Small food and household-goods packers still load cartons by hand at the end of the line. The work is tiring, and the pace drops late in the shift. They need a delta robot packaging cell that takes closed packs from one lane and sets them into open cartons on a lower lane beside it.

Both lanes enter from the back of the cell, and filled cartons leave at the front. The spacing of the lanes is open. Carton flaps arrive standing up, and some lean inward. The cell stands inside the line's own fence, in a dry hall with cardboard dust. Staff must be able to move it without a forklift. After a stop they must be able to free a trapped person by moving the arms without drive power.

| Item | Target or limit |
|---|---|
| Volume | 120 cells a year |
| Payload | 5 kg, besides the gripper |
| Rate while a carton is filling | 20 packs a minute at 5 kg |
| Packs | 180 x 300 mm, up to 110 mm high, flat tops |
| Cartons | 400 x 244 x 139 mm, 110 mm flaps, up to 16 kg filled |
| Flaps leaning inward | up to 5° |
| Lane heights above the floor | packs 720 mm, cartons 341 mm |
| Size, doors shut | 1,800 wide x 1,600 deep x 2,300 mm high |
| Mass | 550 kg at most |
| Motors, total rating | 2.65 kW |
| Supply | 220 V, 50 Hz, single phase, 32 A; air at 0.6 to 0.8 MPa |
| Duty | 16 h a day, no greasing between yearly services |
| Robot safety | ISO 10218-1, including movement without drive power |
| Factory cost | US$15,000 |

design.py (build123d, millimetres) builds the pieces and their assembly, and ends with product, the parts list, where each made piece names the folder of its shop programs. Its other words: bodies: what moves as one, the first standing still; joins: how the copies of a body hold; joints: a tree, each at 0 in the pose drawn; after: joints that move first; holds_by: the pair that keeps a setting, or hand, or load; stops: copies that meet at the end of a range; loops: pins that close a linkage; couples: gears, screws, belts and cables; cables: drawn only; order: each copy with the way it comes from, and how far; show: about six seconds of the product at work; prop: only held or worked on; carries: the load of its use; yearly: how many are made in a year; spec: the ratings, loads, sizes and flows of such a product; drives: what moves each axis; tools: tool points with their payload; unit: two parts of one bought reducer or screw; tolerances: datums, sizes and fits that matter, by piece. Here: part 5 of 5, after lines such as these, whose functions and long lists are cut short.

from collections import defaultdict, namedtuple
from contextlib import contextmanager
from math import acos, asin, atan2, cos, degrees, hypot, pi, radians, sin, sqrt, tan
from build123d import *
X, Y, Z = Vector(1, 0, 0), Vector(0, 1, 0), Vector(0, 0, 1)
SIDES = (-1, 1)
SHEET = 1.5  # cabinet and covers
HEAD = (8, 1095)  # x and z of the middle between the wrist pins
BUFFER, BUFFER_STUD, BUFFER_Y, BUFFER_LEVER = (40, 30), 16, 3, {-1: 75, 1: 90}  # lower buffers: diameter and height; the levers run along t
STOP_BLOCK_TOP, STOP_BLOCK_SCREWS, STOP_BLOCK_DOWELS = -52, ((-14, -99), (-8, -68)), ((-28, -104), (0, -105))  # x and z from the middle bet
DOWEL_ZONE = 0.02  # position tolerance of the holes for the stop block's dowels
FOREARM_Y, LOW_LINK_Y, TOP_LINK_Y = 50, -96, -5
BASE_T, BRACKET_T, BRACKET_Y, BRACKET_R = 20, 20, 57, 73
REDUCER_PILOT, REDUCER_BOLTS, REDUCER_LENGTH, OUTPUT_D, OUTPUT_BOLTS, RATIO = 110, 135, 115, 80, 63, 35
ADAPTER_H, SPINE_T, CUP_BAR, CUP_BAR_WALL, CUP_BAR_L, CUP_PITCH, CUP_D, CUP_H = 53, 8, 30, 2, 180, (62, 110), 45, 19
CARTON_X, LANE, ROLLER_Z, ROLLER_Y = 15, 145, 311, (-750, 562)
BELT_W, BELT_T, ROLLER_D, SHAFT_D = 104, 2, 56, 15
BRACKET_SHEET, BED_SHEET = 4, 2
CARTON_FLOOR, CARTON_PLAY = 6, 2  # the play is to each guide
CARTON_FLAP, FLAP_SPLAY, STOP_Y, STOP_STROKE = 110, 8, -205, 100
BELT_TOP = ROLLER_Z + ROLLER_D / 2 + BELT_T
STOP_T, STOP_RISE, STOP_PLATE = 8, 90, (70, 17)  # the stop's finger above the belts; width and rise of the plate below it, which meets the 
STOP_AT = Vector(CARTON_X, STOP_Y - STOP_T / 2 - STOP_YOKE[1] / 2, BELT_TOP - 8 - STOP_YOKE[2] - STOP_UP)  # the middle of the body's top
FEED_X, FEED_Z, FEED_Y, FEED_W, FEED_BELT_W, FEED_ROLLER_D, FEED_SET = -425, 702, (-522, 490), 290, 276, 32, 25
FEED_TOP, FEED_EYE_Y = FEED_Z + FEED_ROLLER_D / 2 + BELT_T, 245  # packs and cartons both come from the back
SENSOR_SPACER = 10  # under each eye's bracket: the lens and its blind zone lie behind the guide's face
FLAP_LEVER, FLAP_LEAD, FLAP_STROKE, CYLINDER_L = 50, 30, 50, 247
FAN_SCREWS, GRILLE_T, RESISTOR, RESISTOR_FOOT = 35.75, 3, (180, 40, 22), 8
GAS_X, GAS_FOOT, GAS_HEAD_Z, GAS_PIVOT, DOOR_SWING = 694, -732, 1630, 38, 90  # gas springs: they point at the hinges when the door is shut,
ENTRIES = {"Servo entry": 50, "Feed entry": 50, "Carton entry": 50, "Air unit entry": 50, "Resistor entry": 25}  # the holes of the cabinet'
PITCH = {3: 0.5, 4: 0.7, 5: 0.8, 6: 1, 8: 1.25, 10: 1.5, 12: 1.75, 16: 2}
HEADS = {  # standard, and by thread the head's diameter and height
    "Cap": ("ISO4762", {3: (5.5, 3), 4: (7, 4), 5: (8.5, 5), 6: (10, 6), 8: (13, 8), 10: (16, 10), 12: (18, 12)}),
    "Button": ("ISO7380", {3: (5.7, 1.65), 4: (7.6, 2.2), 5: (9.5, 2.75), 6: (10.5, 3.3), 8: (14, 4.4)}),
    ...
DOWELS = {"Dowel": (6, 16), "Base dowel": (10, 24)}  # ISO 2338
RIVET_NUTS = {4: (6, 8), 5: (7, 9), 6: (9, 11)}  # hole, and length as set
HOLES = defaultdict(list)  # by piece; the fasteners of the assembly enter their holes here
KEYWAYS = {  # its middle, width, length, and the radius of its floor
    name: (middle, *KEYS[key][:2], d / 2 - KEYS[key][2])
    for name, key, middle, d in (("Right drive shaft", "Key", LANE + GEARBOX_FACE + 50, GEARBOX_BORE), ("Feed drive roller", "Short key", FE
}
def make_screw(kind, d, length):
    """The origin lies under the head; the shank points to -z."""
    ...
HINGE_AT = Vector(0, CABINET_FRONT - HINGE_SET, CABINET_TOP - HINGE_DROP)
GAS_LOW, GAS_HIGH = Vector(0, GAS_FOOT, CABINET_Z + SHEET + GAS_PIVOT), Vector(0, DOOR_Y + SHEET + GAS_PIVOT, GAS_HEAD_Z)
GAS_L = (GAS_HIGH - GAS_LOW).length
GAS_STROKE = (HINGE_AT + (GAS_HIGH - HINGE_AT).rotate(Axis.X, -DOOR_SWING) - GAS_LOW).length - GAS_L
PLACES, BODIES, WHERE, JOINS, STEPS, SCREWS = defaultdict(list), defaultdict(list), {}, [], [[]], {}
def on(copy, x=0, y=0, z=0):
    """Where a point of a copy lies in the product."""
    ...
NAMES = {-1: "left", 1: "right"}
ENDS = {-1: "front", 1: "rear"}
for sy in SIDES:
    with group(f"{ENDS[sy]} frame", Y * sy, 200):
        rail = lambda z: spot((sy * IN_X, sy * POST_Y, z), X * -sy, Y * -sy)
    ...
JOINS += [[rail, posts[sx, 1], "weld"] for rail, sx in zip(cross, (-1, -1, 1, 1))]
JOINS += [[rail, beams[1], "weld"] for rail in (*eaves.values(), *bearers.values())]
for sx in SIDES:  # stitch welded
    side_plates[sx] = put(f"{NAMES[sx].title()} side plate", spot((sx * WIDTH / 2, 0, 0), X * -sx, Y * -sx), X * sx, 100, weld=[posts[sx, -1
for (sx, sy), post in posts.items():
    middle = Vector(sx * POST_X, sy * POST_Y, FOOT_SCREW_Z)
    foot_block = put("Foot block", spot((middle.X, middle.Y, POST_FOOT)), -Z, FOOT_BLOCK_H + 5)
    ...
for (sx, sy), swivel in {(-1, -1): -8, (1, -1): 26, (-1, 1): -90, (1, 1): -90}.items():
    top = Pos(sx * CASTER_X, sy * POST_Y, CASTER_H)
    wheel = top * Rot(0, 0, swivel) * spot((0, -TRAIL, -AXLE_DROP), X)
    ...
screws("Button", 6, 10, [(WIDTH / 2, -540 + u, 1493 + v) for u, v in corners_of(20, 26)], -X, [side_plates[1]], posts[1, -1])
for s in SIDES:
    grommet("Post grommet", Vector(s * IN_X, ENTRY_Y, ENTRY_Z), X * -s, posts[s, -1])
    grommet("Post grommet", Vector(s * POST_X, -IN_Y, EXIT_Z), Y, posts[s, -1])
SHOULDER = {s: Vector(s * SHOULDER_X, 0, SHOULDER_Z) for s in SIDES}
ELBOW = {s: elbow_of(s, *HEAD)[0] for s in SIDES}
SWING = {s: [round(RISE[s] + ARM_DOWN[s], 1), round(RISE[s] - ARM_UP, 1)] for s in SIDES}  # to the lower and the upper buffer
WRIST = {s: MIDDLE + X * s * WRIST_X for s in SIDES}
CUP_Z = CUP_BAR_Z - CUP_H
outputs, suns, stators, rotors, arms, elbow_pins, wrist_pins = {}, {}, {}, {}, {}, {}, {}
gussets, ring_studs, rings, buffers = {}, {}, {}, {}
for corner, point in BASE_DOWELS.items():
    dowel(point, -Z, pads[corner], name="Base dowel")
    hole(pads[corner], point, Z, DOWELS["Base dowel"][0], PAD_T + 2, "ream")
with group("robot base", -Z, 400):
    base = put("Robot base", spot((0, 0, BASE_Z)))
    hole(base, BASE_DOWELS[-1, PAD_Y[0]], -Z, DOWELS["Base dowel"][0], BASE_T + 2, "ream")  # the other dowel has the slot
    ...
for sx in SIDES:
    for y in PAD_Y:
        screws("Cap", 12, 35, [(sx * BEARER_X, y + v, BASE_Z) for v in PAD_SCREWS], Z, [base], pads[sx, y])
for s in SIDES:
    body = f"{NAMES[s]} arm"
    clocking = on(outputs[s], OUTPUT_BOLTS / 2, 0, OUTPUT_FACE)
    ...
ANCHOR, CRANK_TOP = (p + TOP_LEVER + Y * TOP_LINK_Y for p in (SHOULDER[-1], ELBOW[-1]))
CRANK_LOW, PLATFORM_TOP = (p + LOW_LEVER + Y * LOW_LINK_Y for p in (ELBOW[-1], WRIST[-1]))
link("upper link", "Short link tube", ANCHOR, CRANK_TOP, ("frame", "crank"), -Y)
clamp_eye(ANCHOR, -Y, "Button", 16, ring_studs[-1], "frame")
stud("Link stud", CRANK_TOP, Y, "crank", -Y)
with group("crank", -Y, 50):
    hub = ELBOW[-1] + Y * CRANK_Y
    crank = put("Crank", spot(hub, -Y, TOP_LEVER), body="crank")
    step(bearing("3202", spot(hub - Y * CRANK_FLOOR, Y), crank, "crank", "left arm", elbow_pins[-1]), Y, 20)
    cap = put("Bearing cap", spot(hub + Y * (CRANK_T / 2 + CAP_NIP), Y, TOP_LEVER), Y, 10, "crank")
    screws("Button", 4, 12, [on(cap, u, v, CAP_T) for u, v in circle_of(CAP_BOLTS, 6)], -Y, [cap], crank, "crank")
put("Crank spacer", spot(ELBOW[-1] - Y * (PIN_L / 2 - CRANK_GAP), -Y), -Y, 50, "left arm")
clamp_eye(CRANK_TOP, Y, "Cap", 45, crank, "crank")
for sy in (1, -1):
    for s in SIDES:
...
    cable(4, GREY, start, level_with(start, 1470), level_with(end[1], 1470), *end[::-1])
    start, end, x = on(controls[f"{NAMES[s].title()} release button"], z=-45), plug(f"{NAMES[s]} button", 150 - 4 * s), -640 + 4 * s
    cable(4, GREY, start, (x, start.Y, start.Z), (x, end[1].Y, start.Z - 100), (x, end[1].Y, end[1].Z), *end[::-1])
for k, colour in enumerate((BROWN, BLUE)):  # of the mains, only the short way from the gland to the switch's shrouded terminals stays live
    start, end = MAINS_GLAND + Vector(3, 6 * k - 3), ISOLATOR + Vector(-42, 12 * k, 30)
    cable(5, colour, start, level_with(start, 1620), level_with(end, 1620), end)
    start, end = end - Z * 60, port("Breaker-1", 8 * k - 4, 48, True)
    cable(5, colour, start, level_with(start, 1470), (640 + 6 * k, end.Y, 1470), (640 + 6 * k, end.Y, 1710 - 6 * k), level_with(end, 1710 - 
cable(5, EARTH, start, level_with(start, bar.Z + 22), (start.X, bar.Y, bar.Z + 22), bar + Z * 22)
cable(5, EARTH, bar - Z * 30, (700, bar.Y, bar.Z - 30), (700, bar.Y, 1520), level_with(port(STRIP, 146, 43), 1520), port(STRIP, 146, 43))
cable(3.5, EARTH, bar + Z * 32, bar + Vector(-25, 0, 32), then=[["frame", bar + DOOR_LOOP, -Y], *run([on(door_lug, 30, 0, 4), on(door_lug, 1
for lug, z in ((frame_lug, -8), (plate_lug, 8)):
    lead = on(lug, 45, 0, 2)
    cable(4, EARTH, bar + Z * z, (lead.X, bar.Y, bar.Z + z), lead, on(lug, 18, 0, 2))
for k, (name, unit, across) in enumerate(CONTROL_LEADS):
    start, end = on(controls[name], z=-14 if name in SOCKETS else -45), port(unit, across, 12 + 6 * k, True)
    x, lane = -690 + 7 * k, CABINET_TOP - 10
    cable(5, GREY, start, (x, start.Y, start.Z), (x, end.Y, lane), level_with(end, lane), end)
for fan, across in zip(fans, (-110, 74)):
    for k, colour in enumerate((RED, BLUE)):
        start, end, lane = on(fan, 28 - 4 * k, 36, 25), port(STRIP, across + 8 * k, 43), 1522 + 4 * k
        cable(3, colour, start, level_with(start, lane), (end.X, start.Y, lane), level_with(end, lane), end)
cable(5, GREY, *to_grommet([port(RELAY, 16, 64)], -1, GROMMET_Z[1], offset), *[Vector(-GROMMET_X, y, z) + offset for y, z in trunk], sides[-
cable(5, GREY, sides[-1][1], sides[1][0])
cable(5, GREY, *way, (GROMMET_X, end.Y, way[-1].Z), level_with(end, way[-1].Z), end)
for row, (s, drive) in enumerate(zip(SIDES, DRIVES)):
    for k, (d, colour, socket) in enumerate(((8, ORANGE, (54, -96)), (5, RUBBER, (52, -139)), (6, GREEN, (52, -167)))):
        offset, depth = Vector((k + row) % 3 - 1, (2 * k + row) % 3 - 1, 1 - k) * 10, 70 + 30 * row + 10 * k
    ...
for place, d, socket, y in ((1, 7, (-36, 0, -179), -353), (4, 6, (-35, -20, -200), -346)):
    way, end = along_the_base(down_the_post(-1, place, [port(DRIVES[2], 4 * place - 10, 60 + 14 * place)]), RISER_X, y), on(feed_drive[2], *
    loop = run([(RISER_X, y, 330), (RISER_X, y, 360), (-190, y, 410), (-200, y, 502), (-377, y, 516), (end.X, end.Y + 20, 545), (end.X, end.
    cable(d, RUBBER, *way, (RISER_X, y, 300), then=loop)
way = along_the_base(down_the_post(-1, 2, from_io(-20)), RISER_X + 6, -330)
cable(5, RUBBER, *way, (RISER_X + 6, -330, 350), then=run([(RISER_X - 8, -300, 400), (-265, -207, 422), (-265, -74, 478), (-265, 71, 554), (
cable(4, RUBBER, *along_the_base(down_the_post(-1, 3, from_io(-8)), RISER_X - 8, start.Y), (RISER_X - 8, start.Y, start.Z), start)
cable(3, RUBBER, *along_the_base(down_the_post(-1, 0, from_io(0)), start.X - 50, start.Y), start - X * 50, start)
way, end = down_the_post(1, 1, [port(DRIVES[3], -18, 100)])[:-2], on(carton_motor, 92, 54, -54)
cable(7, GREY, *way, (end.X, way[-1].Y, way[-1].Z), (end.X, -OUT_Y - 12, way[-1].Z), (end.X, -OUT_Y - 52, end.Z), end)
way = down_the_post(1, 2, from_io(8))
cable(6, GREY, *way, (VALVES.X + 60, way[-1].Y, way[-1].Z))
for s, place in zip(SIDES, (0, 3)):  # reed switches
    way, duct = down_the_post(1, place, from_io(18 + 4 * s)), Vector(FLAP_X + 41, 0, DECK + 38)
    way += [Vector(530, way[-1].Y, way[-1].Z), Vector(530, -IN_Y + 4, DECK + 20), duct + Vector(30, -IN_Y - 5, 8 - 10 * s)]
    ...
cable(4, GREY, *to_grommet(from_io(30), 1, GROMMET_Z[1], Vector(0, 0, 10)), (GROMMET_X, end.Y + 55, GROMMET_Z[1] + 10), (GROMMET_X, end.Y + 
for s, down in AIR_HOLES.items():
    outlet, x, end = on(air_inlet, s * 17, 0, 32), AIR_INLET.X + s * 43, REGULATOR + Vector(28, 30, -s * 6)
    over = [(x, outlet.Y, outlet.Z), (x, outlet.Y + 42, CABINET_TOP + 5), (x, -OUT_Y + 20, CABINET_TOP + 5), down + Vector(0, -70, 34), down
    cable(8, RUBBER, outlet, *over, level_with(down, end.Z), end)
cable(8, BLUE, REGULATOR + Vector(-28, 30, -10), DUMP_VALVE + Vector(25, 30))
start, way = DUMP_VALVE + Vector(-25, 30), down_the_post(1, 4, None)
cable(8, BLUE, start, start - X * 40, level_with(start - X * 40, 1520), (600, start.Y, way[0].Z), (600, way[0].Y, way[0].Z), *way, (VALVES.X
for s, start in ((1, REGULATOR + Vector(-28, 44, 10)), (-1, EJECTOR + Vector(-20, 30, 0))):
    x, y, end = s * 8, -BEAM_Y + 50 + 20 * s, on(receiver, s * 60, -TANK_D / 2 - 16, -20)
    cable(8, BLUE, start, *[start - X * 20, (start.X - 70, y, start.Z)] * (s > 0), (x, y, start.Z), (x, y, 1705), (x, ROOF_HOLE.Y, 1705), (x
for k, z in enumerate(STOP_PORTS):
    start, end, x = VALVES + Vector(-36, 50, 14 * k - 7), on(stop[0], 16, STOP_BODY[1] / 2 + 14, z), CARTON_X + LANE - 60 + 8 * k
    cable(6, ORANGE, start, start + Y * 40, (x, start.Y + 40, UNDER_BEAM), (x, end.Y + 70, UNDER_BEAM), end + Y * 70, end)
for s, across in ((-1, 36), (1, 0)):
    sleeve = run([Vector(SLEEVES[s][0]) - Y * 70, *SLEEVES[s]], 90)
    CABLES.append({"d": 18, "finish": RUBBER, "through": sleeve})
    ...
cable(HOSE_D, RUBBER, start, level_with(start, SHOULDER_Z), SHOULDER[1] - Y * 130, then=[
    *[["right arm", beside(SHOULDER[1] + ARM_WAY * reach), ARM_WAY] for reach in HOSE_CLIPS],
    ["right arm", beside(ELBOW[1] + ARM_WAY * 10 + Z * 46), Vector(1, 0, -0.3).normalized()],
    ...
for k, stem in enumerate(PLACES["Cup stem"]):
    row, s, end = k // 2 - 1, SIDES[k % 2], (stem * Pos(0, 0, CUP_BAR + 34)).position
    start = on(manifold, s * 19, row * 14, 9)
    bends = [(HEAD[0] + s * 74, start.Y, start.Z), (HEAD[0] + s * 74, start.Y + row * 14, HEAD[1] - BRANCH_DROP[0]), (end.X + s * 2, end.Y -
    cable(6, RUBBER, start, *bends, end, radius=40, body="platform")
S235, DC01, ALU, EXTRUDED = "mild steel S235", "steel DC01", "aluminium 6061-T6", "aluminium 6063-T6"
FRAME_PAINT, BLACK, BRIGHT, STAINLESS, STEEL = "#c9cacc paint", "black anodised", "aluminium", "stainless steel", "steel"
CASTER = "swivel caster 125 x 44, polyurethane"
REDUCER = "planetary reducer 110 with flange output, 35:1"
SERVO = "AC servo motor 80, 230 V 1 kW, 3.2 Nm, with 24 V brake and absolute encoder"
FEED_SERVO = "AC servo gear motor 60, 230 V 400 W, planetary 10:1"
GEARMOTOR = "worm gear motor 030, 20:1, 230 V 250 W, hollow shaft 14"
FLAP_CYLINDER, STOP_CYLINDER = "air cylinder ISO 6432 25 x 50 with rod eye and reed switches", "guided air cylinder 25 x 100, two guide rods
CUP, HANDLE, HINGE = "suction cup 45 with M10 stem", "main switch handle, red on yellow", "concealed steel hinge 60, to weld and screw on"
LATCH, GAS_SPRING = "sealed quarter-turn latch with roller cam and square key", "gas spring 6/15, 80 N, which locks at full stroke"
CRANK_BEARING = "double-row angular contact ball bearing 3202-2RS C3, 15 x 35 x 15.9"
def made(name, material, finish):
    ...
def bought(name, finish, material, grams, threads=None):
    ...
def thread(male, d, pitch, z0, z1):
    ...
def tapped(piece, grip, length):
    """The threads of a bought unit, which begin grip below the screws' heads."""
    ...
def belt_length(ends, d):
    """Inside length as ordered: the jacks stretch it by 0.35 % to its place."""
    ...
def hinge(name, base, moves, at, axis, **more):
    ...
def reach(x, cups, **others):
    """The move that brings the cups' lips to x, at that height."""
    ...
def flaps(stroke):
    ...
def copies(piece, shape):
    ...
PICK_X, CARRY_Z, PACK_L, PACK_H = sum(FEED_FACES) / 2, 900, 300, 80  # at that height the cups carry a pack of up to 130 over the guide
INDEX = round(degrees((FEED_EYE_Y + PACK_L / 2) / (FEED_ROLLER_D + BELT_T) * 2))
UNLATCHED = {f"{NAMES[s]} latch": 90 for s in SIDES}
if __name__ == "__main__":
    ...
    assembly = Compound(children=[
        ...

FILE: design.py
        *copies("Cap screw M4x20", make_screw("Cap", 4, 20)),  # Cap screw M4x20
        *copies("Cap screw M4x25", make_screw("Cap", 4, 25)),  # Cap screw M4x25
        *copies("Cap screw M4x30", make_screw("Cap", 4, 30)),  # Cap screw M4x30
        *copies("Cap screw M5x8", make_screw("Cap", 5, 8)),  # Cap screw M5x8
        *copies("Cap screw M5x12", make_screw("Cap", 5, 12)),  # Cap screw M5x12
        *copies("Cap screw M5x20", make_screw("Cap", 5, 20)),  # Cap screw M5x20
        *copies("Cap screw M5x25", make_screw("Cap", 5, 25)),  # Cap screw M5x25
        *copies("Cap screw M6x8", make_screw("Cap", 6, 8)),  # Cap screw M6x8
        *copies("Cap screw M6x10", make_screw("Cap", 6, 10)),  # Cap screw M6x10
        *copies("Cap screw M6x12", make_screw("Cap", 6, 12)),  # Cap screw M6x12
        *copies("Cap screw M6x16", make_screw("Cap", 6, 16)),  # Cap screw M6x16
        *copies("Cap screw M6x20", make_screw("Cap", 6, 20)),  # Cap screw M6x20
        *copies("Cap screw M6x25", make_screw("Cap", 6, 25)),  # Cap screw M6x25
        *copies("Cap screw M6x30", make_screw("Cap", 6, 30)),  # Cap screw M6x30
        *copies("Cap screw M6x35", make_screw("Cap", 6, 35)),  # Cap screw M6x35
        *copies("Cap screw M6x40", make_screw("Cap", 6, 40)),  # Cap screw M6x40
        *copies("Cap screw M6x50", make_screw("Cap", 6, 50)),  # Cap screw M6x50
        *copies("Cap screw M6x65", make_screw("Cap", 6, 65)),  # Cap screw M6x65
        *copies("Cap screw M8x25", make_screw("Cap", 8, 25)),  # Cap screw M8x25
        *copies("Cap screw M8x45", make_screw("Cap", 8, 45)),  # Cap screw M8x45
        *copies("Cap screw M8x90", make_screw("Cap", 8, 90)),  # Cap screw M8x90
        *copies("Cap screw M10x40", make_screw("Cap", 10, 40)),  # Cap screw M10x40
        *copies("Cap screw M12x35", make_screw("Cap", 12, 35)),  # Cap screw M12x35
        *copies("Flat screw M6x14", make_screw("Flat", 6, 14)),  # Flat screw M6x14
        *copies("Flat screw M6x20", make_screw("Flat", 6, 20)),  # Flat screw M6x20
        *copies("Flat screw M6x25", make_screw("Flat", 6, 25)),  # Flat screw M6x25
        *copies("Flat screw M6x70", make_screw("Flat", 6, 70)),  # Flat screw M6x70
        *copies("Set screw M4x8", make_screw("Set", 4, 8)),  # Set screw M4x8
        *copies("Set screw M6x8", make_screw("Set", 6, 8)),  # Set screw M6x8
        *copies("Set screw M8x12", make_screw("Set", 8, 12)),  # Set screw M8x12
        *copies("Tapping screw 3.5x16", make_screw("Tapping", 3.5, 16)),  # Tapping screw 3.5x16
        *copies("Tapping screw 4.2x9.5", make_screw("Tapping", 4.2, 9.5)),  # Tapping screw 4.2x9.5
    ])

product = {
    "name": "Top-load case packer with planar delta robot",
    "yearly": 120,
    "pieces": {
        **{name: made(name, *how) for name, how in {
            "Front left post": (S235, FRAME_PAINT),
            "Front right post": (S235, FRAME_PAINT),
            "Rear left post": (S235, FRAME_PAINT),
            "Rear right post": (S235, FRAME_PAINT),
            "Base rail": (S235, FRAME_PAINT),
            "Front rail": (S235, FRAME_PAINT),
            "Rear rail": (S235, FRAME_PAINT),
            "Side rail": (S235, FRAME_PAINT),
            "Front beam": (S235, FRAME_PAINT),
            "Rear beam": (S235, FRAME_PAINT),
            "Eave rail": (S235, FRAME_PAINT),
            "Bearer": (S235, FRAME_PAINT),
            "Knee brace": (S235, FRAME_PAINT),
            "Left side plate": (S235, FRAME_PAINT),
            "Right side plate": (S235, FRAME_PAINT),
            "Caster pad": (S235, FRAME_PAINT),
            "Robot pad": (S235, FRAME_PAINT),
            "Foot block": (ALU, BRIGHT),
            "Roof": (DC01, FRAME_PAINT),
            "Rear panel": (DC01, FRAME_PAINT),
            "Pane": ("acrylic", "clear"),
            "Robot base": (ALU, BLACK),
            "Reducer bracket": (ALU, BLACK),
            "Gusset": (ALU, BLACK),
            "Stop block": (ALU, BLACK),
            "Upper arm": (ALU, BLACK),
            "Rod end": (ALU, BLACK),
            "Crank": (ALU, BLACK),
            "Bearing cap": ("stainless steel 304", STAINLESS),
            "Platform": (ALU, BLACK),
            "Tool flange": (ALU, BLACK),
            "Level bracket": (ALU, BLACK),
            "Pivot pin": ("alloy steel 42CrMo4", "blackened steel"),
            "Elbow pin": ("alloy steel 42CrMo4", "blackened steel"),
            "Crank pin": ("alloy steel 42CrMo4", "blackened steel"),
            "Short stud": ("alloy steel 42CrMo4", "blackened steel"),
            "Link stud": ("alloy steel 42CrMo4", "blackened steel"),
            "Anchor stud": ("alloy steel 42CrMo4", "blackened steel"),
            "Stop stud": ("alloy steel 42CrMo4", "blackened steel"),
            "Long stud": ("alloy steel 42CrMo4", "blackened steel"),
            "Eye pin": ("alloy steel 42CrMo4", "blackened steel"),
            "Heel stud": ("alloy steel 42CrMo4", "blackened steel"),
            "Bearing spacer": ("stainless steel 303", STAINLESS),
            "Crank spacer": ("stainless steel 303", STAINLESS),
            "Eye washer": ("stainless steel 303", STAINLESS),
            "Adapter": (ALU, BRIGHT),
            "Spine": (ALU, BRIGHT),
            "Cup bar": (EXTRUDED, BRIGHT),
            "Front deck rail": (EXTRUDED, BRIGHT),
            "Rear deck rail": (EXTRUDED, BRIGHT),
            "Stand sill": (EXTRUDED, BRIGHT),
            "Stand leg": (EXTRUDED, BRIGHT),
            "Stand bar": (EXTRUDED, BRIGHT),
            "Stand cross tie": (EXTRUDED, BRIGHT),
            "Stand side tie": (EXTRUDED, BRIGHT),
            "Feed side": (EXTRUDED, BRIGHT),
            "Flap beam": (EXTRUDED, BRIGHT),
            "Carton beam": (EXTRUDED, BRIGHT),
            "Carton guide rail": (EXTRUDED, BRIGHT),
            "Feed guide rail": (EXTRUDED, BRIGHT),
            "Carton roller": (ALU, BRIGHT),
            "Tail shaft": ("steel C45", "blackened steel"),
            "Left drive shaft": ("steel C45", "blackened steel"),
            "Right drive shaft": ("steel C45", "blackened steel"),
            "Feed drive roller": ("steel C45", "blackened steel"),
            "Feed tail roller": ("steel C45", "blackened steel"),
            "Roller housing": (ALU, BRIGHT),
            "Torque plate": (ALU, BRIGHT),
            "Feed end": (ALU, BRIGHT),
            "Drive plate": (ALU, BRIGHT),
            "Jack block": (ALU, BRIGHT),
            "Conveyor foot": (S235, "zinc steel"),
            "Bridge": (S235, "zinc steel"),
            "Stop cradle": (S235, "zinc steel"),
            "Stop plate": (S235, "blackened steel"),
            "Feed bracket": (S235, "zinc steel"),
            "Carton sensor bracket": ("stainless steel 304", STAINLESS),
            "Feed sensor bracket": ("stainless steel 304", STAINLESS),
            "Feed bed": ("stainless steel 304", STAINLESS),
            "Funnel": ("stainless spring steel 301", STAINLESS),
            "Drive cover": ("PA12", "black plastic"),
            "Carton guide strip": ("HDPE", "#1fc48f plastic"),
            "Feed guide strip": ("HDPE", "#1fc48f plastic"),
            "Guide post": ("stainless steel 303", STAINLESS),
            "Guide rod": ("stainless steel 303", STAINLESS),
            "Flap post": ("steel C45", "blackened steel"),
            "Carriage": (ALU, BRIGHT),
            "Hanger": (ALU, BRIGHT),
            "Flap lever": (ALU, BRIGHT),
            "Funnel clamp": (ALU, BRIGHT),
            "Flap bar": (EXTRUDED, BLACK),
            "Cabinet shell": (DC01, FRAME_PAINT),
            "Left cabinet end": (DC01, FRAME_PAINT),
            "Right cabinet end": (DC01, FRAME_PAINT),
            "Door": (DC01, FRAME_PAINT),
            "Door bevel": (DC01, FRAME_PAINT),
            "Keeper": (S235, FRAME_PAINT),
            "Hood": (DC01, FRAME_PAINT),
            "Hood end": (DC01, FRAME_PAINT),
            "Backplate": ("galvanised steel DX51D", "zinc steel"),
            "Brake board": ("FR4", "green plastic"),
        }.items()},
        "Levelling foot": bought("levelling foot M16 x 100, pad 100", "chrome", "steel", 620, [thread(True, 16, 2, 48, 140)]),
        "Caster fork": bought(CASTER, "zinc steel", "steel", 300),
        "Caster swivel": bought(CASTER, "zinc steel", "steel", 650),
        "Caster hub": bought(CASTER, "#4a4d52 plastic", "PA6", 300),
        "Caster tyre": bought(CASTER, "#9e1f27 plastic", "polyurethane", 320),
        "Receiver": bought("air receiver 38 l, 1 MPa, with saddles, safety valve and drain cock", "#efefe8 paint", "steel", 16000),
        "Reducer case": bought(REDUCER, "#3a3d42 paint", "steel", 4200, tapped("Reducer case", 8, 14)),
        "Reducer output": bought(REDUCER, STEEL, "steel", 1700, tapped("Reducer output", 18, 14)),
        "Reducer input": bought(REDUCER, STEEL, "steel", 380, tapped("Reducer input", 6.75, 8)),
        "Servo stator": bought(SERVO, "black paint", "steel", 2100),
        "Servo rotor": bought(SERVO, STEEL, "steel", 900),
        "Servo brake": bought(SERVO, "#55585c paint", "steel", 750),
        "Servo encoder": bought(SERVO, "black plastic", "PBT", 150),
        "Long link tube": bought("carbon fibre tube 25 x 21 x 420", "#17181a plastic", "carbon fibre", 94),
        "Short link tube": bought("carbon fibre tube 25 x 21 x 260", "#17181a plastic", "carbon fibre", 58),
        "Buffer": bought("polyurethane buffer 40 x 30, 90 Shore A, on a steel foot with stud M8 x 16", "black rubber", "rubber", 75, [thread(True, 8, 1.25, 0, -BUFFER_STUD)]),
        "Buffer ring": bought("polyurethane buffer ring 80 x 30 x 25, 95 Shore A", "black rubber", "rubber", 130),
        "Hose clip": bought("stand-off clip for 10 mm hose, to screw on", "black plastic", "PA6", 3),
        "Hose tie": bought("double-loop cable tie 5 wide", "black plastic", "PA6", 1),
        "Suction cup": bought(CUP, "#2f86c4 plastic", "silicone", 8),
        "Cup stem": bought(CUP, "chrome", "brass", 34, [thread(True, 10, 1.5, 0, CUP_BAR + 12)]),
        "Vacuum manifold": bought("push-in manifold, 10 mm to 6 x 6 mm", "black plastic", "PBT", 45),
        "Carton belt": bought(f"PVC conveyor belt {BELT_W} x {belt_length(ROLLER_Y, ROLLER_D)}, laced", "#1d4f45 plastic", "rubber", 690),
        "Product belt": bought(f"PU conveyor belt {FEED_BELT_W} x {belt_length(FEED_Y, FEED_ROLLER_D)}, laced", "#12946f plastic", "rubber", 1350),
        "Timing belt": bought("toothed belt HTD 315-5M-15", "black rubber", "rubber", 20),
        "Motor pulley": bought("timing pulley HTD 5M, 24 teeth, without flanges, bore 14 with keyway", BRIGHT, "aluminium", 58, tapped("Motor pulley", 3, 7)),
        "Roller pulley": bought("timing pulley HTD 5M, 24 teeth, bore 12 with keyway", BRIGHT, "aluminium", 68, tapped("Roller pulley", 3, 7)),
        "Coupling": bought("clamp coupling 40 x 60, bores 15", BRIGHT, "aluminium", 170),
        "Short key": bought("parallel key DIN 6885 A 4 x 4 x 18", STEEL, "steel", 2),
        "Key": bought("parallel key DIN 6885 A 5 x 5 x 40", STEEL, "steel", 8),
        "Worm gearbox": bought(GEARMOTOR, "#a9abad paint", "aluminium", 950, tapped("Worm gearbox", 8, 6)),
        "Worm wheel": bought(GEARMOTOR, "blackened steel", "steel", 350),
        "Carton motor": bought(GEARMOTOR, "#a9abad paint", "aluminium", 4400),
        "Fan cowl": bought(GEARMOTOR, "#8f9193 paint", "steel", 250),
        "Feed reducer": bought(FEED_SERVO, BRIGHT, "steel", 1200, tapped("Feed reducer", 10, 12)),
        "Feed output": bought(FEED_SERVO, STEEL, "steel", 90),
        "Feed servo": bought(FEED_SERVO, "black paint", "steel", 1400),
        "End cap": bought("profile end cap 40 x 40", "black plastic", "PA6", 6),
        "Post clamp": bought("rod clamp 12, with base", "black plastic", "PA6", 28),
        "Cross clamp": bought("cross clamp 12 x 10", "black plastic", "PA6", 20),
        "Feed post clamp": bought("aluminium rod clamp 12, with base", BRIGHT, "aluminium", 50),
        "Feed cross clamp": bought("aluminium cross clamp 12 x 10", BRIGHT, "aluminium", 36),
        "Photo eye": bought("photoelectric sensor 24 V PNP, with background suppression", "#2266b0 plastic", "PBT", 20),
        "Sensor spacer": bought(f"spacer sleeve 8 x 4.3 x {SENSOR_SPACER}", STAINLESS, "stainless steel", 3),
        "Corner bracket": bought("cast corner bracket 58 x 58 x 28", BRIGHT, "aluminium", 65),
        "Post foot": bought("flanged post clamp 25", "black paint", "aluminium", 200),
        "Hose duct": bought("self-adhesive cable duct 40 x 22", "#aeb6c2 plastic", "PVC", 210),
        "Flap cylinder": bought(FLAP_CYLINDER, BRIGHT, "aluminium", 190),
        "Flap piston": bought(FLAP_CYLINDER, "chrome", "steel", 130),
        "Stop cylinder": bought(STOP_CYLINDER, BRIGHT, "aluminium", 1120, tapped("Stop cylinder", BRACKET_SHEET, 10)),
        "Stop rod": bought(STOP_CYLINDER, "chrome", "steel", 960, tapped("Stop rod", STOP_T, 13.6)),
        "Shoulder screw": bought("shoulder screw ISO 7379 8 x 10", STEEL, "steel", 11, [thread(True, 6, 1, 0, -11)]),
        "Carton": {**bought("slotted carton 400 x 244 x 139", "#bd9560 paint", "card", 260), "prop": True},
        "Shoulder drive": bought("servo drive 230 V 1 kW, 7.6 A, 23 A peak, with safe torque off", "black plastic", "PC-ABS", 1600),
        "Feed drive": bought("servo drive 230 V 400 W, 2.8 A, with safe torque off", "black plastic", "PC-ABS", 900),
        "Inverter": bought("inverter 230 V 0.4 kW, 2.5 A", "#8d9196 plastic", "PC-ABS", 1000),
        "Braking resistor": bought("braking resistor 40 ohm 200 W, IP54, on feet, with hand-reset thermal switch 160 C, one break contact", BRIGHT, "aluminium", 380),
        "Mains filter": bought("mains filter 250 V 36 A", "zinc steel", "steel", 750),
        "Valve manifold": bought("manifold of four 5/2 solenoid valves 24 V 2 W", BRIGHT, "aluminium", 800),
        "Dump valve": bought("two-channel safety exhaust valve G1/4, 24 V 4 W, monitored, with soft start and silencer", BRIGHT, "aluminium", 650),
        "Vacuum ejector": bought("multistage vacuum ejector with supply and blow-off valves, filter and vacuum switch, 24 V", "#8d9196 plastic", "PC-ABS", 450),
        "Power supply": bought("power supply 230 V to 24 V 10 A", BRIGHT, "aluminium", 900),
        "Motion controller": bought("motion controller and PLC 24 V, EtherCAT", "black plastic", "PA6", 500),
        "IO module": bought("module of 16 inputs and 16 outputs 24 V", "#8d9196 plastic", "PA6", 220),
        "Safety relay": bought("two-channel safety relay 24 V, with monitored reset, and instant and delayed contacts", "#e2c21b plastic", "PA6", 350),
        "Contactor": bought("contactor 32 A with mirror contact, coil 24 V", "#8d9196 plastic", "PA6", 520),
        "Breaker": bought("two-pole circuit breaker C32", "white plastic", "PA6", 220),
        "Shoulder breaker": bought("circuit breaker 1P+N C16", "white plastic", "PA6", 120),
        "Branch breaker": bought("circuit breaker 1P+N C6", "white plastic", "PA6", 120),
        "Terminal strip": bought("terminal blocks 6 and 2.5 mm2, 48 ways, 8 of them for earth", "#8d9196 plastic", "PA6", 480),
        "Release battery": bought("battery module 24 V 0.8 Ah, 2 A, with charger and fuse, whose output stays live with its supply off", "#8d9196 plastic", "PA6", 1000),
        "DIN rail": bought("top-hat rail EN 60715 35 x 7.5 x 700", "zinc steel", "steel", 250),
        "Mains gland": bought("cable gland M25 x 1.5 with strain relief, for the mains cord 3 x 6 mm2", "black plastic", "PA6", 18, [thread(True, 25, 1.5, 0, -11)]),
        "Earth bar": bought("earth bar 12 x 10 x 90", "brass", "brass", 85, tapped("Earth bar", 1.5, 10)),
        "Filter regulator": bought("filter regulator G1/4, 1 MPa, with gauge", "#8d9196 plastic", "aluminium", 480),
        "Fan": bought("fan 80 x 25, 24 V 2 W", "black plastic", "PBT", 85, tapped("Fan", GRILLE_T + SHEET, 8.9)),
        "Fan grille": bought("outlet grille for an 80 fan, with filter mat", "black plastic", "ABS", 16),
        "Inlet filter": bought("air inlet grille with filter mat", "black plastic", "ABS", 140),
        "Isolator body": bought("main switch 2-pole 40 A, with terminal shrouds", "#8d9196 plastic", "PA6", 140, tapped("Isolator body", 10.5, 10.9)),
        "Isolator plate": bought(HANDLE, "#e2c21b plastic", "PA6", 35),
        "Isolator knob": bought(HANDLE, "#c4272b plastic", "PA6", 30),
        "Stop button": bought("emergency stop button 22 mm, two break contacts", "#c4272b plastic", "PA6", 50, [thread(True, 22, 1, 0, -14)]),
        "Cycle stop button": bought("lit push button 22 mm 24 V, one break contact", "black plastic", "PA6", 35, [thread(True, 22, 1, 0, -14)]),
        **{f"{NAMES[s].title()} release button": bought("guarded push button 22 mm, one make contact 24 V 2 A", "white plastic", "PA6", 35, [thread(True, 22, 1, 0, -14)]) for s in SIDES},
        "Panel nut": bought("ring nut M22 x 1", "black plastic", "PA6", 4, [thread(False, 22, 1, 0, 8)]),
        "Release notice": bought("self-adhesive notice 120 x 20: head sinks, a second person must hold it before a button is pressed", "#e2c21b plastic", "PVC", 3),
        **{name: bought(f"cable entry plate {d}, IP65, with strain relief, pierced for {len(HOLES[name])} cables", "black rubber", "rubber", round(d * d / 150)) for name, d in ENTRIES.items()},
        "Roof grommet": bought("grommet 50", "black rubber", "rubber", 8),
        "Post grommet": bought("grommet 34", "black rubber", "rubber", 6),
        "Tube grommet": bought("grommet 15", "black rubber", "rubber", 1),
        "Toothed washer": bought("toothed lock washer DIN 6798 A 4.3", "zinc steel", "steel", 0.3),
        "Ring lug": bought("crimped ring lug M4, 4 to 6 mm2", "copper", "copper", 1),
        "Air inlet": bought("air coupling with lockable venting slide and two 8 mm push-in fittings", "black plastic", "PBT", 30),
        "Hinge leaf": bought(HINGE, FRAME_PAINT, "steel", 55),
        "Door leaf": bought(HINGE, FRAME_PAINT, "steel", 22),
        "Door gasket": bought("self-adhesive foam gasket 10 x 6, closed-cell EPDM", "black rubber", "foam", 35),
        "Slot nut": bought("hammer nut M6, slot 8", "zinc steel", "steel", 3, [thread(False, 6, 1, -0.6, -6.4)]),
        "Bearing 3202 outer": bought(CRANK_BEARING, STEEL, "steel", 48),
        "Bearing 3202 inner": bought(CRANK_BEARING, STEEL, "steel", 20),
        "Latch body": bought(LATCH, "chrome", "zinc", 70, tapped("Latch body", 1.5, 10.4)),
        "Latch cam": bought(LATCH, "zinc steel", "steel", 30),
        "Gas spring tube": bought(GAS_SPRING, "black paint", "steel", 110),
        "Gas spring rod": bought(GAS_SPRING, "chrome", "steel", 55),
        "Spring bracket": bought("gas spring bracket M6, to weld or screw on", FRAME_PAINT, "steel", 110, [{"male": False, "d": 6, "pitch": 1, "from": [0, 0, GAS_PIVOT], "to": [12, 0, GAS_PIVOT]}, *[t for t in tapped("Spring bracket", 1.5, 5) if t["d"] == 4]]),
        "Cable holder": bought("self-adhesive cable holder with strap, 36", "black plastic", "PA6", 6),
        "Station socket": bought("panel socket M12, 12 poles, with pins", "chrome", "brass", 22, [thread(True, 16, 1.5, 0, -14)]),
        "Guard socket": bought("panel socket M12, 8 poles", "chrome", "brass", 22, [thread(True, 16, 1.5, 0, -14)]),
        "Pendant socket": bought("panel socket M12, 12 poles", "chrome", "brass", 22, [thread(True, 16, 1.5, 0, -14)]),
        "Rivet nut M4": bought("blind rivet nut M4, knurled, flush head", "zinc steel", "steel", 1, [thread(False, 4, PITCH[4], -3.5, -RIVET_NUTS[4][1])]),
        "Rivet nut M5": bought("blind rivet nut M5, knurled, flush head", "zinc steel", "steel", 1.3, [thread(False, 5, PITCH[5], -3.5, -RIVET_NUTS[5][1])]),
        "Rivet nut M6": bought("blind rivet nut M6, knurled, flush head", "zinc steel", "steel", 3, [thread(False, 6, PITCH[6], -3.5, -RIVET_NUTS[6][1])]),
        "Wide washer": bought("washer ISO 7093 M4", "zinc steel", "steel", 1),
        "Nut M25x1.5": bought("lock nut M25 x 1.5", "black plastic", "PA6", 4, [thread(False, 25, 1.5, 0, 6)]),
        "Clinch nut": {"bought": "CLINCH M4"},
        "Bearing 6001 outer": {"bought": "BEARING 6001"},
        "Bearing 6001 inner": {"bought": "BEARING 6001"},
        "Bearing 6002 outer": {"bought": "BEARING 6002"},
        "Bearing 6002 inner": {"bought": "BEARING 6002"},
        "Nut M4": {"bought": "ISO4032 M4"},
        "Nut M10": {"bought": "ISO4032 M10"},
        "Nut M16": {"bought": "ISO4032 M16"},
        "Nut M16x1.5": {"bought": "ISO4035 M16x1.5"},
        **{name: {"bought": f"ISO2338 {d}x{length}"} for name, (d, length) in DOWELS.items()},
        "Standoff M6": {"bought": "STANDOFF M6x12"},
        "Standoff M3": {"bought": "STANDOFF M3x8"},
        "Earth stud": {"bought": "STUD M4x10", "finish": FRAME_PAINT},

        **{name: {"bought": f"{HEADS[kind][0]} {name.split()[-1]}", "finish": "zinc steel"} for name, (kind, _, _) in SCREWS.items()},
    },
    "bodies": dict(BODIES),
    "joins": JOINS,
    "joints": [
        *[hinge(f"{NAMES[s]} shoulder", "frame", f"{NAMES[s]} arm", SHOULDER[s], Y * s, range=SWING[s][::-1]) for s in SIDES],
        *[hinge(f"{NAMES[s]} rotor", "frame", f"{NAMES[s]} rotor", SHOULDER[s] + Y * (BRACKET_Y + REDUCER_LENGTH + 60), Y * s) for s in SIDES],
        *[hinge(f"{NAMES[s]} {ENDS[sy]} elbow", f"{NAMES[s]} arm", f"{NAMES[s]} {ENDS[sy]} forearm", ELBOW[s] + Y * sy * FOREARM_Y, Y) for s in SIDES for sy in SIDES],
        hinge("wrist", "left front forearm", "platform", WRIST[-1] - Y * FOREARM_Y, Y),
        hinge("crank", "left arm", "crank", hub, Y),
        hinge("upper link", "frame", "upper link", ANCHOR, Y),
        hinge("lower link", "crank", "lower link", CRANK_LOW, Y),
        hinge("carton belts", "frame", "carton drive", SHAFT_AT, X),
        *[hinge(f"{NAMES[s]} tail roller", "frame", f"{NAMES[s]} tail roller", (CARTON_X + s * LANE, ROLLER_Y[1], ROLLER_Z), X) for s in SIDES],
        hinge("product belt", "frame", "feed motor", FEED_MOTOR_AT, X),
        *[hinge(name, "frame", name, (FEED_X, y, FEED_Z), X) for name, y in zip(("feed roller", "feed tail roller"), FEED_Y)],
        *[hinge(f"{ENDS[s]} flap arm", "frame", f"{ENDS[s]} flap arm", FLAP_AT[s], Y) for s in SIDES],
        *[hinge(f"{ENDS[s]} cylinder pivot", "frame", f"{ENDS[s]} cylinder", FLAP_HEEL[s], Y) for s in SIDES],
        *[{"name": f"{ENDS[s]} flap cylinder", "type": "slide", "on": f"{ENDS[s]} cylinder", "moves": f"{ENDS[s]} piston", "at": FLAP_HEEL[s] + Z * 130, "axis": -Z, "range": [0, FLAP_STROKE]} for s in SIDES],
        {"name": "carton stop", "type": "slide", "on": "frame", "moves": "stop rod", "at": STOP_AT - Z * 25, "axis": -Z, "range": [0, STOP_STROKE]},
        hinge("door", "frame", "door", HINGE_AT, -X, range=[0, DOOR_SWING], after=UNLATCHED, holds_by=gas_springs[1]),
        *[hinge(f"{NAMES[s]} latch", "frame", f"{NAMES[s]} latch", on(latches[s][0], z=10), -Z, range=[0, 90], holds_by=latches[s]) for s in SIDES],
        *[hinge(f"{NAMES[s]} spring pivot", "frame", f"{NAMES[s]} spring tube", GAS_LOW + X * s * GAS_X, X) for s in SIDES],
        *[{"name": f"{NAMES[s]} gas spring", "type": "slide", "on": f"{NAMES[s]} spring tube", "moves": f"{NAMES[s]} spring rod", "at": on(gas_springs[s][0], z=GAS_L - 40), "axis": (GAS_HIGH - GAS_LOW).normalized(), "range": [0, round(GAS_STROKE, 1)], "after": UNLATCHED, "holds_by": gas_springs[s]} for s in SIDES],
    ],
    "stops": [
        *[{"joint": f"{NAMES[s]} shoulder", "at": at, "between": [arms[s], buffer]} for s in SIDES for at, buffer in zip(SWING[s], (buffers[s], rings[s]))],
        *[{"joint": f"{ENDS[s]} flap cylinder", "at": at, "between": flap_cylinders[s]} for s in SIDES for at in (0, FLAP_STROKE)],
        *[{"joint": "carton stop", "at": at, "between": stop} for at in (0, STOP_STROKE)],
        *[{"joint": joint, "at": 0, "between": [gasket, shell]} for joint in ("door", "left gas spring", "right gas spring")],
        *[{"joint": f"{NAMES[s]} gas spring", "at": round(GAS_STROKE, 1), "between": gas_springs[s]} for s in SIDES],
        *[{"joint": f"{NAMES[s]} latch", "at": at, "between": latches[s]} for s in SIDES for at in (0, 90)],
    ],
    "loops": [
        *[{"between": [f"{NAMES[s]} {ENDS[sy]} forearm", "platform"], "at": WRIST[s] + Y * sy * FOREARM_Y, "axis": Y} for s, sy in ((1, -1), (1, 1), (-1, 1))],
        {"between": ["upper link", "crank"], "at": CRANK_TOP, "axis": Y},
        {"between": ["lower link", "platform"], "at": PLATFORM_TOP, "axis": Y},
        *[{"between": [f"{ENDS[s]} piston", f"{ENDS[s]} flap arm"], "at": FLAP_EYE[s], "axis": Y} for s in SIDES],
        *[{"between": [f"{NAMES[s]} spring rod", "door"], "at": GAS_HIGH + X * s * GAS_X, "axis": X} for s in SIDES],
    ],
    "couples": [
        *[{"follows": f"{NAMES[s]} rotor", "drive": f"{NAMES[s]} shoulder", "ratio": RATIO, "between": [suns[s], outputs[s]], "unit": True} for s in SIDES],
        *[{"follows": f"{NAMES[s]} tail roller", "drive": "carton belts", "between": [carton_rollers[s, 1], carton_rollers[s, -1]], "belt": carton_belts[s]} for s in SIDES],
        {"follows": "feed roller", "drive": "product belt", "between": [pulleys["feed roller"], pulleys["feed motor"]], "belt": timing_belt},
        {"follows": "feed tail roller", "drive": "feed roller", "between": [feed_rollers[1], feed_rollers[-1]], "belt": feed_belt},
    ],
    "drives": [
        *[{"joint": f"{NAMES[s]} shoulder", "by": [stators[s], rotors[s]], "rated": 105, "peak": 300, "speed": 510, "brake": True} for s in SIDES],
        # 1.27 Nm x 10 x 0.95 at 3000 rpm, held by the drive to what the toothed belt bears: 30 m/min
        {"joint": "product belt", "by": feed_drive[:2], "rated": 8, "peak": 12, "speed": 1800},
        # 1.7 Nm x 20 x 0.72 at 1400 rpm, held by the inverter to what the gearbox bears: 13 m/min
        {"joint": "carton belts", "by": [gearbox, worm_wheel], "rated": 18, "peak": 30, "speed": 420},
        # at 0.6 and at 0.8 MPa
        *[{"joint": f"{ENDS[s]} flap cylinder", "by": flap_cylinders[s], "rated": 245, "peak": 330, "speed": 150} for s in SIDES],
        {"joint": "carton stop", "by": stop, "rated": 225, "peak": 300, "speed": 300},
    ],
    "tools": [{"on": spine, "at": (HEAD[0], 0, CUP_Z), "payload_kg": 5}],
    # Mains, 220 V 50 Hz, 28.5 A at the rated 2650 W of shaft power (shoulder drives 9 A each, feed drive 4.3, inverter 5, power supply 1.2):
    #   gland, main switch 40 A, breaker C32, filter 36 A, terminal strip; 6 mm2.
    # Earth: gland, earth bar, and from it frame with cabinet, backplate, door and strip; from the strip each drive, filter and power supply; each motor by the fourth core of its cable.
    # Drive rail, 220 V 27.3 A: from the strip through two 32 A contactors in series, and on by a breaker for each drive (C16 and 2.5 mm2 to a shoulder, C6 and 1 mm2 to the others).
    # Control rail, 24 V 10 A: from the power supply, behind a C6 of its own and ahead of the contactors, to the strip; it feeds controller, IO module, safety relay, both fans and, by way of the release battery, the brake board.
    # Shoulder servos, 7.6 A, 23 A peak: each from its shoulder drive by a 4 x 1.5 mm2 cable; its encoder by a screened cable to the same drive.
    # Braking resistors: outside on the cabinet's roof, each by an earthed lead from its shoulder drive. Each one's thermal switch is in series with a contactor's coil: either cuts the drive rail.
    # Shoulder brakes, 24 V 0.5 A: from the brake board, where each drive's release contact switches a relay that is fed through the safety relay's delayed contacts.
    #   With that relay off, a brake lifts from the release battery for as long as its release button is held: the arms move by hand under any stop, with no drive power and even with the main switch off (ISO 10218-1, 5.13).
    # Feed servo, 2.8 A: power and encoder cables from the feed drive. Carton motor, 1.4 A: from the inverter, which the IO module starts.
    # Three stop buttons and that of the outside station in series, and the guard socket: two channels each to the safety relay. The cell has no guards of its own, and runs only inside the line's fence or light curtain.
    # Station socket, for the line's operator station outside the fence: its stop and reset buttons to the safety relay, its start button and lamps to the IO module. Nothing on the machine arms or starts it.
    # A stop cuts the dump valve, which vents all three cylinders, and the outputs to their valves and the inverter at once, and has the controller brake the servos.
    #   0.3 s later it drops safe torque off, both contactors and both brake relays. The ejector keeps its air, and the pack stays on the cups.
    # The relay arms again only when the station's reset button is pressed and let go, with both contactors and the dump valve reporting off; the station's start button then starts the cycle.
    # Air, 0.6 to 0.8 MPa: inlet, filter regulator, then by the dump valve the valves of the three cylinders and, by the receiver, the ejector; six cups hold 475 N at -60 kPa.
    "cables": CABLES,
    "order": STEPS[0],
    "show": [
        {"move": reach(PICK_X, CARRY_Z, **{"product belt": INDEX}), "seconds": 1.2},
        {"move": reach(PICK_X, FEED_TOP + PACK_H), "seconds": 0.35},
        {"move": reach(PICK_X, CARRY_Z), "seconds": 0.35},
        {"move": reach(-200, CARRY_Z), "seconds": 0.4},
        {"move": reach(CARTON_X, 820), "seconds": 0.4},
        {"move": reach(CARTON_X, BELT_TOP + CARTON_FLOOR + PACK_H), "seconds": 0.8},
        {"move": reach(HEAD[0], CUP_Z, **{"product belt": 2 * INDEX}), "seconds": 1.2},
        {"move": {**flaps(FLAP_STROKE), "carton stop": STOP_STROKE}, "seconds": 0.7},
        {"move": {"carton belts": 720}, "seconds": 0.8, "steady": True},
        {"move": {**flaps(0), "carton stop": 0}, "seconds": 0.7},
    ],
    # The stop block's dowels share the force of an overrun, so both sit in round holes. Each piece has its pair reamed in the set-up that cuts the joint's face.
    # The level bracket's dowels carry a reversing moment without play: their holes are reamed through bracket and tool flange together, and the two stay a pair.
    "tolerances": {
        **{
            name: {
                "general": "ISO 2768-mK",
                "datums": [[0, STOP_BLOCK_TOP - 5, face], *[[x, y, inside] for x, y in STOP_BLOCK_DOWELS]],
                "features": [{"at": [x, y, inside], "size": "H7", "position": DOWEL_ZONE} for x, y in STOP_BLOCK_DOWELS],
            }
            for name, face, inside in (("Reducer bracket", BRACKET_T, BRACKET_T - 5), ("Stop block", 0, 5))
        },
        "together": [["Tool flange", "Level bracket"]],
    },
    "carries": [{"on": list(carton_belts.values()), "newtons": 160}],
    "spec": {"size": [1584, 1380, 2100], "grams": 480000, "volts": 220, "watts": 2650},
}
